Hand-over after the customer visit: supply and return manifold rails for a liquid-cooled server rack

The customer builds open racks with nine liquid-cooled servers each, on a 48 mm pitch. They need a pair of separate rails, one sharing out cool liquid and one gathering it again. Volume is 600 pairs a year. Our factory cost should stay under 450 euros a pair.

**Ports**
- Nine on the supply rail, ten on the return (the tenth for a sensor), all at 48 mm pitch.
- Couplings, sensor and air vents are the customer's. All have 9/16-18 UNF studs for ISO 11926-1 ports.
- One hose per rail comes from below. They'll buy the hose adapter to suit any standard port we choose.

**Flow**
- 2 l/min per server, and no more than 1.5 m/s anywhere.
- No balancing valves: pressure across any two servers must agree within 0.05 bar.
- The rails hang upright and must vent and drain in place.

**Loads and life**
- Rated 6.9 bar. Proof is three times that, 20.7 bar, without yielding.
- Helium leakage below 1e-8 mbar l/s.
- Technicians lean on hoses: 250 N across the rail, either way, 75 mm beyond a port's face, with no permanent bend.
- The coolant is inhibited 25% propylene glycol in water, 17 to 65 °C. The servers' cold plates are copper. They want ten years without corrosion trouble.

**Fitting**
- The rails go on a flat steel panel, which the customer drills and taps M6 to our pattern. One drilling template must do for both rails.
- Port faces no more than 60 mm from the panel, and the two rows no more than 85 mm apart.
- No more than 2.2 kg a rail, dry, so that one person can hold it while driving screws.
- Either rail must lift straight off with hand tools while the other stays.

The designer's answer:

**What the numbers ask for**

Nine servers at 2 l/min make 18 l/min through each rail's hose port. At 1.5 m/s that needs 200 mm², a clear bore of 16 mm or more.

Proof pressure is 2.07 MPa, and it will set the wall. The hose pull will set the mounting. With the port faces about 53 mm off the panel, 250 N acts 128 mm up and tips the rail with 31.9 N·m.

**A metal that can live with copper**

Aluminium is light and cheap to extrude, but copper in the same coolant attacks it. I choose 304 stainless steel for every piece, bought as dual-certified 304/304L. It welds to itself, so the rail needs no gaskets of its own, which the helium limit favours. Annealed, it yields at 205 MPa.

**Square tube, sized by the hose port**

A round tube carries pressure better, but all 19 sockets would need saddle-shaped feet and the mountings would have no flat to sit on. A square bar bored to 32 mm weighs about 2.5 kg before anything is added, which is over the limit. Stock square tube wins.

The hose port comes next. G1/2 would leave a stud only 1.3 mm thick at the thread root round a 16 mm bore. G3/4 (ISO 1179-1) takes an adapter with an 18 mm bore: 18 l/min through 254 mm² is 1.2 m/s. Its thread is 26.4 mm across and should sit inside the tube. A 31.75 mm tube with a 3 mm wall has a 25.75 mm bore, too small. A 38.1 mm tube has 32.1 mm.

Treating each side as a strip fixed at the corners, the 3 mm wall sees 2.07 × 35.1² / 12 × 6 / 3² = 142 MPa in bending, plus 11 MPa in tension. A 2.5 mm wall would reach about 224 MPa and yield. So would a 50 mm tube with a 3 mm wall, at about 269 MPa, and it would also put the port faces beyond 60 mm. Between the socket holes the bending is half as great but rests on 31 mm of each 48, which gives about 127 MPa.

I use cold-drawn tube with 2 mm corners, sawn to 468 and 492 mm and drilled from one face.

**Sockets that give the stud its thread**

A 3 mm wall holds two turns of 9/16-18, and the port needs full thread to 12.7 mm. Each branch port is therefore a turned sleeve, 19 mm across at the foot and 11.5 mm high, with a 2.5 mm pilot in a 17 mm hole. The thread runs from the sealing cone right through to 14 mm below the face, and the pilot stops 0.5 mm short of the bore.

The standard asks for a 25 mm flat round the port. A plain 19 mm sleeve would leave 18.4 mm, and a coupling's shoulder would bear on a ring only 1.4 mm wide. So the head flares at 45° to a rim 25.6 mm across and 2 mm thick, whose chamfer leaves the full 25 mm. Carried down to the foot, that width would bring the return rail to its 2.2 kg limit.

The foot carries a 1.2 mm lip that the torch melts into the ring weld. The sleeves are welded in with spare metal on face and bore. Facing, cone and thread are cut afterwards, so the ring weld can't distort a sealing surface.

**Caps that hold their ports inside the tube**

A flat end plate has no depth for a thread, and a boss outside it is one more weld. I put the thread in a square spigot that enters the tube. It centres the cap any way round and fills the bore, so there is little room for trapped air or coolant.

The spigots are 31.5 mm square, with 0.3 mm of play a side. The lower one is 15 mm long for G3/4. The upper is 10.5 mm long for the vent's 9/16-18 port, and so ends just short of the return rail's tenth port, whose centre is 18 mm from the tube's end. The flanges are 3 mm thick and stand 0.3 mm over the tube all round, to be fused into the seam.

Cost decides the process. Milled from bar, about two thirds of the lower cap's block becomes chips. At 1,200 of each cap a year I choose investment casting, with the ports cut after welding.

**Tabs that a hose can't fold**

Ears beyond the tube's ends would put their screws under the hose adapter. I run flat tabs crosswise under the tube instead, three to a rail, which also lifts the caps' rims clear of the panel.

With a screw on one side only, the tongue beside the tube takes the whole moment of a pull towards that side. Even shared by three tabs, that is 10.6 N·m on a section of 24 × 3² / 6 = 36 mm³, or 295 MPa. It would yield. So each tab continues past the tube into a round heel with a second screw.

Now suppose one tab takes everything. The rail rocks about the far edge of its flat underside and pulls the outer screw with 31.9 N·m / 50.1 mm = 637 N. A 12 mm washer clamps the tab and leaves 10 mm free before that flat, so the bending is half of 637 N × 10 mm. On the 16 mm waist, 24 mm³, that is 133 MPa.

The waist comes from an 8 mm relief in one edge, which keeps an end tab 6 mm clear of the cap's seam. One laser-cut shape serves all six places, one of them turned over. At 3,600 a year a stamping tool is hard to justify.

**Heels that pass each other**

Each heel stands out 24 mm. Set opposite each other, two heels need 48 mm between the tubes, and rows 85 mm apart leave 46.9 mm. I count the hole pattern from the vent end on both rails: 200 and then 248 mm along, 64.1 mm across. The return rail is 24 mm longer, so its tabs shift by that much and the heels pass with 2.8 mm between them, at a row spacing of 74 mm. They lie side by side, never stacked, so either rail lifts off alone.

The holes are 7 mm. Between 17 and 65 °C the 448 mm between end screws grows 0.37 mm, which the clearance takes.

**Building a rail**

1. Deburr and wash the tube.
2. Drop in the sockets and weld them in a skipping order.
3. Straighten the tube, cut the branch ports, wash out the chips and inspect the bore through the open ends.
4. Weld in both caps, with argon inside.
5. Weld on the tabs with fillets under the tube only, away from the screws.
6. Cut the caps' ports; flush, brush, pickle and passivate.
7. Pressure test and helium test.

We buy tube, bar, sheet and castings. Couplings, adapters, vents and screws are the customer's.

**Check against the brief**

- **Ports:** number, pitch, threads, sealing cones and 25 mm spot faces met; nine and ten at 48 mm, with 14 mm of depth, and 13 mm at the vents. A trial weld must still show that the torch reaches the sockets' feet under their wider heads.
- **Speed:** met at 1.2 m/s with an 18 mm adapter bore. A heavy-series adapter of 16 mm gives 1.49 m/s, which leaves no margin, so I specify the light series. The tube runs at 0.3 m/s, and a branch stud stays under the limit if its bore is 5.4 mm or more.
- **Even shares:** met by calculation. The inlet jet's head is 0.5 × 1,020 × 1.18² = 710 Pa, about 0.014 bar over both rails against the 0.05 allowed. The flow along the tube has a head of only 43 Pa.
- **Vent and drain:** met, except for about 0.6 ml of coolant in the gap round the lower spigot and 0.4 ml of air round the upper one.
- **Proof pressure:** met by calculation at 153 MPa against 205, or 190 MPa with a wall 10% thin; every rail is tested.
- **Leakage:** to be tested.
- **Hose pull:** 133 MPa in the tab and 47 MPa in the socket by calculation; the tube wall round a socket is still to be worked out, with 6.9 bar inside, and tested before release. If it yields, the sockets need a wider foot, as a 3.5 mm tube wall would take the return rail over 2.2 kg.
- **Ten years:** to be tested. The gaps round pilots and spigots stay wet, so the rails need thorough rinsing and inhibited coolant. The test must cover these gaps, and a chloride limit for the coolant has yet to be agreed with the customer.
- **Size:** met; port faces 52.6 mm from the panel, rows 74 mm apart.
- **Mass:** met at about 1.9 and 2.0 kg. The thick wall costs most of it.
- **One template, separate removal:** met, with six screws a rail. The loop must be drained first.
- **Cost:** not costed. Stock tube, cast caps and a single tab shape serve it, but the 450 euros a pair can't be judged without prices for the bought parts and times for welding and machining.

Four trade-offs remain. The sockets' heads overhang their feet by 3.3 mm all round, which takes room from the torch. The hose adapter must be tightened against a second spanner on the tube. Welding on one face can bow the tube, so it is straightened before the branch ports are cut. The return rail's tenth socket stands 7.3 mm from a cap seam, and its head only 5.2 mm along the tube, so the torch must come to that seam from the cap's end. The seam is welded after the port is cut, so that port must be gauged again.

design.py (build123d, millimetres) builds the pieces and their assembly, and ends with product, the parts list, where each made piece names the folder of its shop programs. Its other words: joins: how the copies of a body hold; order: each copy with the way it comes from, and how far; stands: false if it is held, hung or bolted down; mounted: what a wall, door or bench holds; part_of: the larger machine; yearly: how many are made in a year; spec: the ratings, loads, sizes and flows of such a product; tools: tool points with their payload.

FILE: design.py
"""Stainless dual-rail coolant manifold: a supply rail and a return rail, each a TIG weldment."""
from collections import namedtuple
from math import radians, tan

from build123d import *


MATERIAL = "stainless steel 304"  # bought as dual-certified 304/304L

# Rails, of cold-drawn square tube: the die gives corners tighter than the wall is thick
SIDE, CORNER = 38.1, 2
WALL = 3  # the bore's corners are drawn sharp
BORE = SIDE - 2 * WALL
PITCH = 48  # open rack, 1 OU
SUPPLY_PORTS, RETURN_PORTS = 9, 10
END = 42  # tube end to the nearest socket
SPARE_END = 18  # the same at the return rail's tenth socket, a spare for a sensor
SUPPLY_LENGTH = END + (SUPPLY_PORTS - 1) * PITCH + END
RETURN_LENGTH = END + (RETURN_PORTS - 1) * PITCH + SPARE_END
RAIL_SPACING = 74
TUBE_HOLE = 17

# Ports: thread, tap drill, spot face, and the O-ring's sealing cone where there is one
Seat = namedtuple("Seat", "d angle depth")
Port = namedtuple("Port", "name major pitch core spot seat")
BRANCH = Port("9/16-18", 14.29, 25.4 / 18, 12.9, 25, Seat(15.6, 12, 2.5))  # ISO 11926-1, for a UQD04 stud or a vent
MAIN = Port("G3/4", 26.44, 25.4 / 14, 24.5, 34, None)  # ISO 1179-1: the hose adapter's ring seals on the spot face
SPOT_DEPTH = 0.5

# Sockets
SOCKET_D, SOCKET_H = 19, 11.5
LIP = 1.2  # the ring weld's bead, turned on the foot as a lip that the torch fuses
PILOT_D, PILOT_L = TUBE_HOLE - 0.2, 2.5  # ends within the wall
EDGE = 0.3  # chamfers
HEAD_D, HEAD_H = BRANCH.spot + 2 * EDGE, 2  # the rim of a head that flares at 45 degrees to hold the whole spot face

# Caps, investment cast: a flange on a square spigot that centres it and fills the bore, so that no air or coolant stays behind
FLANGE, PROUD, RIM_R = 3, 0.3, 1.5  # the rounded rim stands over the tube and is fused into the seam
CAP_SIDE, CAP_CORNER = SIDE + 2 * PROUD, CORNER + PROUD
SPIGOT_SIDE, SPIGOT_CORNER, ROOT_R = BORE - 0.6, 2, 0.5
PORT_SPIGOT, END_SPIGOT = 15, 10.5  # lengths that give each port its thread

# Tabs
SHEET = 3
TAB_W, TAB_OUT, TAB_R = 24, 24, 5
TAB_HOLE, TAB_HOLE_OUT = 7, 14  # M6, ISO 273 coarse: room for the weld jig's error and the rail's growth when warm
HEEL_HOLE_OUT = 12  # a second screw in a round heel beyond the tube, so that a pull on a hose can't fold the tab
RELIEF, RELIEF_R = 8, 2  # cut from one edge under the tube, which leaves the cap's seam open all round
TAB_END = 10  # tube end to the middle of an end tab
TAB_STATIONS = TAB_END, END + 4.5 * PITCH, SUPPLY_LENGTH - TAB_END
STAGGER = RETURN_LENGTH - SUPPLY_LENGTH  # both rails have one hole pattern, counted from the vent end

AXIS_Z = SHEET + SIDE / 2
TOP_Z = SHEET + SIDE


def stations(count):
    """Where the sockets stand along a tube."""
    return [END + i * PITCH for i in range(count)]


def seat_radius(seat, depth):
    """Radius of a sealing cone at a depth below its face."""
    return seat.d / 2 - depth * tan(radians(seat.angle))


def port_section(port, face, back):
    """Half section of a port's bore: sealing cone and 45 degree step if it has them, then the through thread."""
    r, seat = port.major / 2, port.seat
    mouth = [(r, face)]
    if seat:
        foot_r, foot_z = seat_radius(seat, seat.depth), face - seat.depth
        mouth = [(seat.d / 2, face), (foot_r, foot_z), (r, foot_z - (foot_r - r))]
    return [(0, face), *mouth, (r, back), (0, back)]


def tube(length, ports):
    with BuildPart() as part:
        with BuildSketch(Plane.YZ):
            RectangleRounded(SIDE, SIDE, CORNER)
            Rectangle(BORE, BORE, mode=Mode.SUBTRACT)
        extrude(amount=length)
        with Locations(*[(x, 0, SIDE / 2) for x in stations(ports)]):
            Hole(TUBE_HOLE / 2, depth=2 * WALL)
    return part.part


def make_supply_tube():
    return tube(SUPPLY_LENGTH, SUPPLY_PORTS)


def make_return_tube():
    return tube(RETURN_LENGTH, RETURN_PORTS)


def make_branch_socket():
    rim = SOCKET_H - HEAD_H
    neck = rim - (HEAD_D - SOCKET_D) / 2
    with BuildPart() as part:
        with BuildSketch(Plane.XZ) as section:
            with BuildLine():
                Polyline((SOCKET_D / 2, LIP), (SOCKET_D / 2, neck), (HEAD_D / 2, rim), (HEAD_D / 2, SOCKET_H),
                         (0, SOCKET_H), (0, -PILOT_L),
                         (PILOT_D / 2, -PILOT_L), (PILOT_D / 2, 0), (SOCKET_D / 2 + LIP, 0))
                CenterArc((SOCKET_D / 2, 0), LIP, 0, 90)
            make_face()
            chamfer(section.vertices().sort_by_distance((HEAD_D / 2, SOCKET_H))[0], EDGE)
            chamfer(section.vertices().sort_by_distance((PILOT_D / 2, -PILOT_L))[0], EDGE)
            Polygon(*port_section(BRANCH, SOCKET_H, -PILOT_L), align=None, mode=Mode.SUBTRACT)
        revolve(axis=Axis.Z)
    return part.part


def cap(port, spigot):
    with BuildPart() as part:
        with BuildSketch():
            RectangleRounded(CAP_SIDE, CAP_SIDE, CAP_CORNER)
        extrude(amount=FLANGE)
        fillet(part.edges().group_by(Axis.Z)[-1], RIM_R)
        with BuildSketch():
            RectangleRounded(SPIGOT_SIDE, SPIGOT_SIDE, SPIGOT_CORNER)
        extrude(amount=-spigot)
        fillet(part.faces().filter_by(Plane.XY).sort_by(Axis.Z)[1].inner_wires()[0].edges(), ROOT_R)
        chamfer(part.edges().group_by(Axis.Z)[0], EDGE)
        with Locations((0, 0, FLANGE)):
            Hole(port.spot / 2, depth=SPOT_DEPTH)
        with BuildSketch(Plane.XZ):
            Polygon(*port_section(port, FLANGE - SPOT_DEPTH, -spigot), align=None)
        revolve(axis=Axis.Z, mode=Mode.SUBTRACT)
    return part.part


def make_port_cap():  # at the foot of an upright rail: main port, and drain
    return cap(MAIN, PORT_SPIGOT)


def make_end_cap():  # at its top: the port takes the air vent
    return cap(BRANCH, END_SPIGOT)


def make_tab():
    heel = SIDE + HEEL_HOLE_OUT
    with BuildPart() as part:
        with BuildSketch() as outline:
            with Locations((0, -TAB_OUT)):
                Rectangle(TAB_W, TAB_OUT + heel, align=(Align.CENTER, Align.MIN))
            fillet(outline.vertices().group_by(Axis.Y)[0], TAB_R)
            with Locations((0, heel)):
                Circle(TAB_W / 2)
            with Locations((-TAB_W / 2, SIDE / 2)):
                RectangleRounded(2 * RELIEF, SIDE, RELIEF_R, mode=Mode.SUBTRACT)
            with Locations((0, -TAB_HOLE_OUT), (0, heel)):
                Circle(TAB_HOLE / 2, mode=Mode.SUBTRACT)
        extrude(amount=SHEET)
    return part.part


def end_face(x, y, outward):
    """A place on a rail's axis that faces along it, with its y upward."""
    return Plane((x, y, AXIS_Z), x_dir=(0, outward, 0), z_dir=(outward, 0, 0)).location


if __name__ == "__main__":
    socket, tab = make_branch_socket(), make_tab()
    end_cap, port_cap = make_end_cap(), make_port_cap()
    turned_over = Location((TAB_STATIONS[-1], -SIDE / 2, SHEET), (0, 180, 0))  # its relief toward the end cap
    assembly = Compound(children=[
        Location((0, 0, AXIS_Z)) * make_supply_tube(),  # Supply tube-1
        Location((0, RAIL_SPACING, AXIS_Z)) * make_return_tube(),  # Return tube-1
        *[Location((x, 0, TOP_Z)) * socket for x in stations(SUPPLY_PORTS)],  # Branch socket
        *[Location((x, RAIL_SPACING, TOP_Z)) * socket for x in stations(RETURN_PORTS)],  # Branch socket
        *[end_face(0, y, -1) * port_cap for y in (0, RAIL_SPACING)],  # Port cap
        end_face(SUPPLY_LENGTH, 0, 1) * end_cap,  # End cap-1
        end_face(RETURN_LENGTH, RAIL_SPACING, 1) * end_cap,  # End cap-2
        *[Location((x, -SIDE / 2, 0)) * tab for x in TAB_STATIONS[:-1]],  # Tab
        *[turned_over * tab],  # Tab
        *[Location((x + STAGGER, RAIL_SPACING + SIDE / 2, 0), 180) * tab for x in TAB_STATIONS],  # Tab
    ])

# Ratings
COOLANT, BRANCH_LPM, WORKING_BAR, RATED_BAR = "PG25", 2, 3.5, 6.9
MAIN_LPM = SUPPLY_PORTS * BRANCH_LPM
MAIN_BORE, BRANCH_BORE = 18, 12  # clear bores; the main one is that of an ISO 1179-2 light-series stud, at 1.2 m/s
HOSE_PULL, COUPLING_L = 250, 75  # newtons, sideways at the end of a mated UQD04 pair

Rail = namedtuple("Rail", "tube sockets port_cap end_cap tabs")
SUPPLY = Rail("Supply tube-1", [f"Branch socket-{i + 1}" for i in range(SUPPLY_PORTS)],
              "Port cap-1", "End cap-1", ["Tab-1", "Tab-2", "Tab-3"])
RETURN = Rail("Return tube-1", [f"Branch socket-{SUPPLY_PORTS + i + 1}" for i in range(RETURN_PORTS)],
              "Port cap-2", "End cap-2", ["Tab-4", "Tab-5", "Tab-6"])


def welds(rail):
    """TIG under argon purge: sealing welds all round the sockets and caps; on the tabs, fillets across the tube's
    underside only, none beside the screws."""
    return [[copy, rail.tube, "weld"] for copy in (*rail.sockets, rail.port_cap, rail.end_cap, *rail.tabs)]


def build_order(name, rail):
    """The branch ports are cut after their ring welds, and washed out, before the caps close the tube. The caps' ports
    are cut last; then the rail is flushed from end to end, pickled, passivated and leak tested."""
    return {"group": f"{name} rail", "steps": [
        {"put": [rail.tube]},
        {"put": rail.sockets, "from": [0, 0, 1], "travel": 20},
        {"put": [rail.port_cap], "from": [-1, 0, 0], "travel": 30},
        {"put": [rail.end_cap], "from": [1, 0, 0], "travel": 30},
        {"put": rail.tabs, "from": [0, 0, -1], "travel": 20}]}


def flows(y, way):
    """A rail's whole flow through its main port, and each branch's share; way is 1 outward to the servers, -1 back."""
    header = [(PORT_SPIGOT + END) / 2, y, AXIS_Z]
    legs = [(MAIN_LPM, MAIN_BORE, [[PORT_SPIGOT / 2, y, AXIS_Z], header])]
    legs += [(BRANCH_LPM, BRANCH_BORE, [header, [x, y, TOP_Z + SOCKET_H / 2]]) for x in stations(SUPPLY_PORTS)]
    return [{"of": COOLANT, "bar": WORKING_BAR, "lpm": lpm, "bore": bore, **dict(zip(("in", "out"), ends[::way]))}
            for lpm, bore, ends in legs]


def made(folder, finish):
    return {"folder": folder, "material": MATERIAL, "finish": finish}


product = {
    "name": "Stainless dual-rail coolant manifold",
    "yearly": 600,
    "pieces": {
        "Supply tube": made("supply_tube", "brushed stainless steel"),
        "Return tube": made("return_tube", "brushed stainless steel"),
        "Branch socket": made("branch_socket", "stainless steel"),
        "End cap": made("end_cap", "stainless steel"),
        "Port cap": made("port_cap", "stainless steel"),
        "Tab": made("tab", "brushed stainless steel"),
    },
    "joins": welds(SUPPLY) + welds(RETURN),
    "order": [build_order("supply", SUPPLY), build_order("return", RETURN),
              {"put": ["@supply rail"]},
              {"put": ["@return rail"], "from": [0, 0, 1], "travel": 60}],
    "stands": False,
    "mounted": SUPPLY.tabs + RETURN.tabs,  # two separate rails, each held by the installer's six M6 screws
    "part_of": "liquid-cooled server rack",
    "spec": {
        # The main fitting is tightened against a second spanner on the tube, over the cap's spigot.
        # The installer's couplings, plugs on one rail and sockets on the other, keep supply and return from being crossed.
        "mates": [["Branch socket-1", BRANCH.name], ["Port cap-1", MAIN.name], ["End cap-1", BRANCH.name]],
        "swap": {"pull": [0, 0, 1], "grip": SUPPLY.tube, "tools": True},  # either rail, once the loop is drained
        "loop": {"of": COOLANT, "lpm": MAIN_LPM, "bar": WORKING_BAR},
        "flows": flows(0, 1) + flows(RAIL_SPACING, -1),
        "loads": [{"in": rail.tube, "bar": RATED_BAR} for rail in (SUPPLY, RETURN)]
        + [{"on": rail.sockets[0], "newtons": HOSE_PULL, "way": [0, 1, 0], "at": [END, y, TOP_Z + SOCKET_H + COUPLING_L]}
           for rail, y in ((SUPPLY, 0), (RETURN, RAIL_SPACING))],
        "grams": 3975,
    },
}
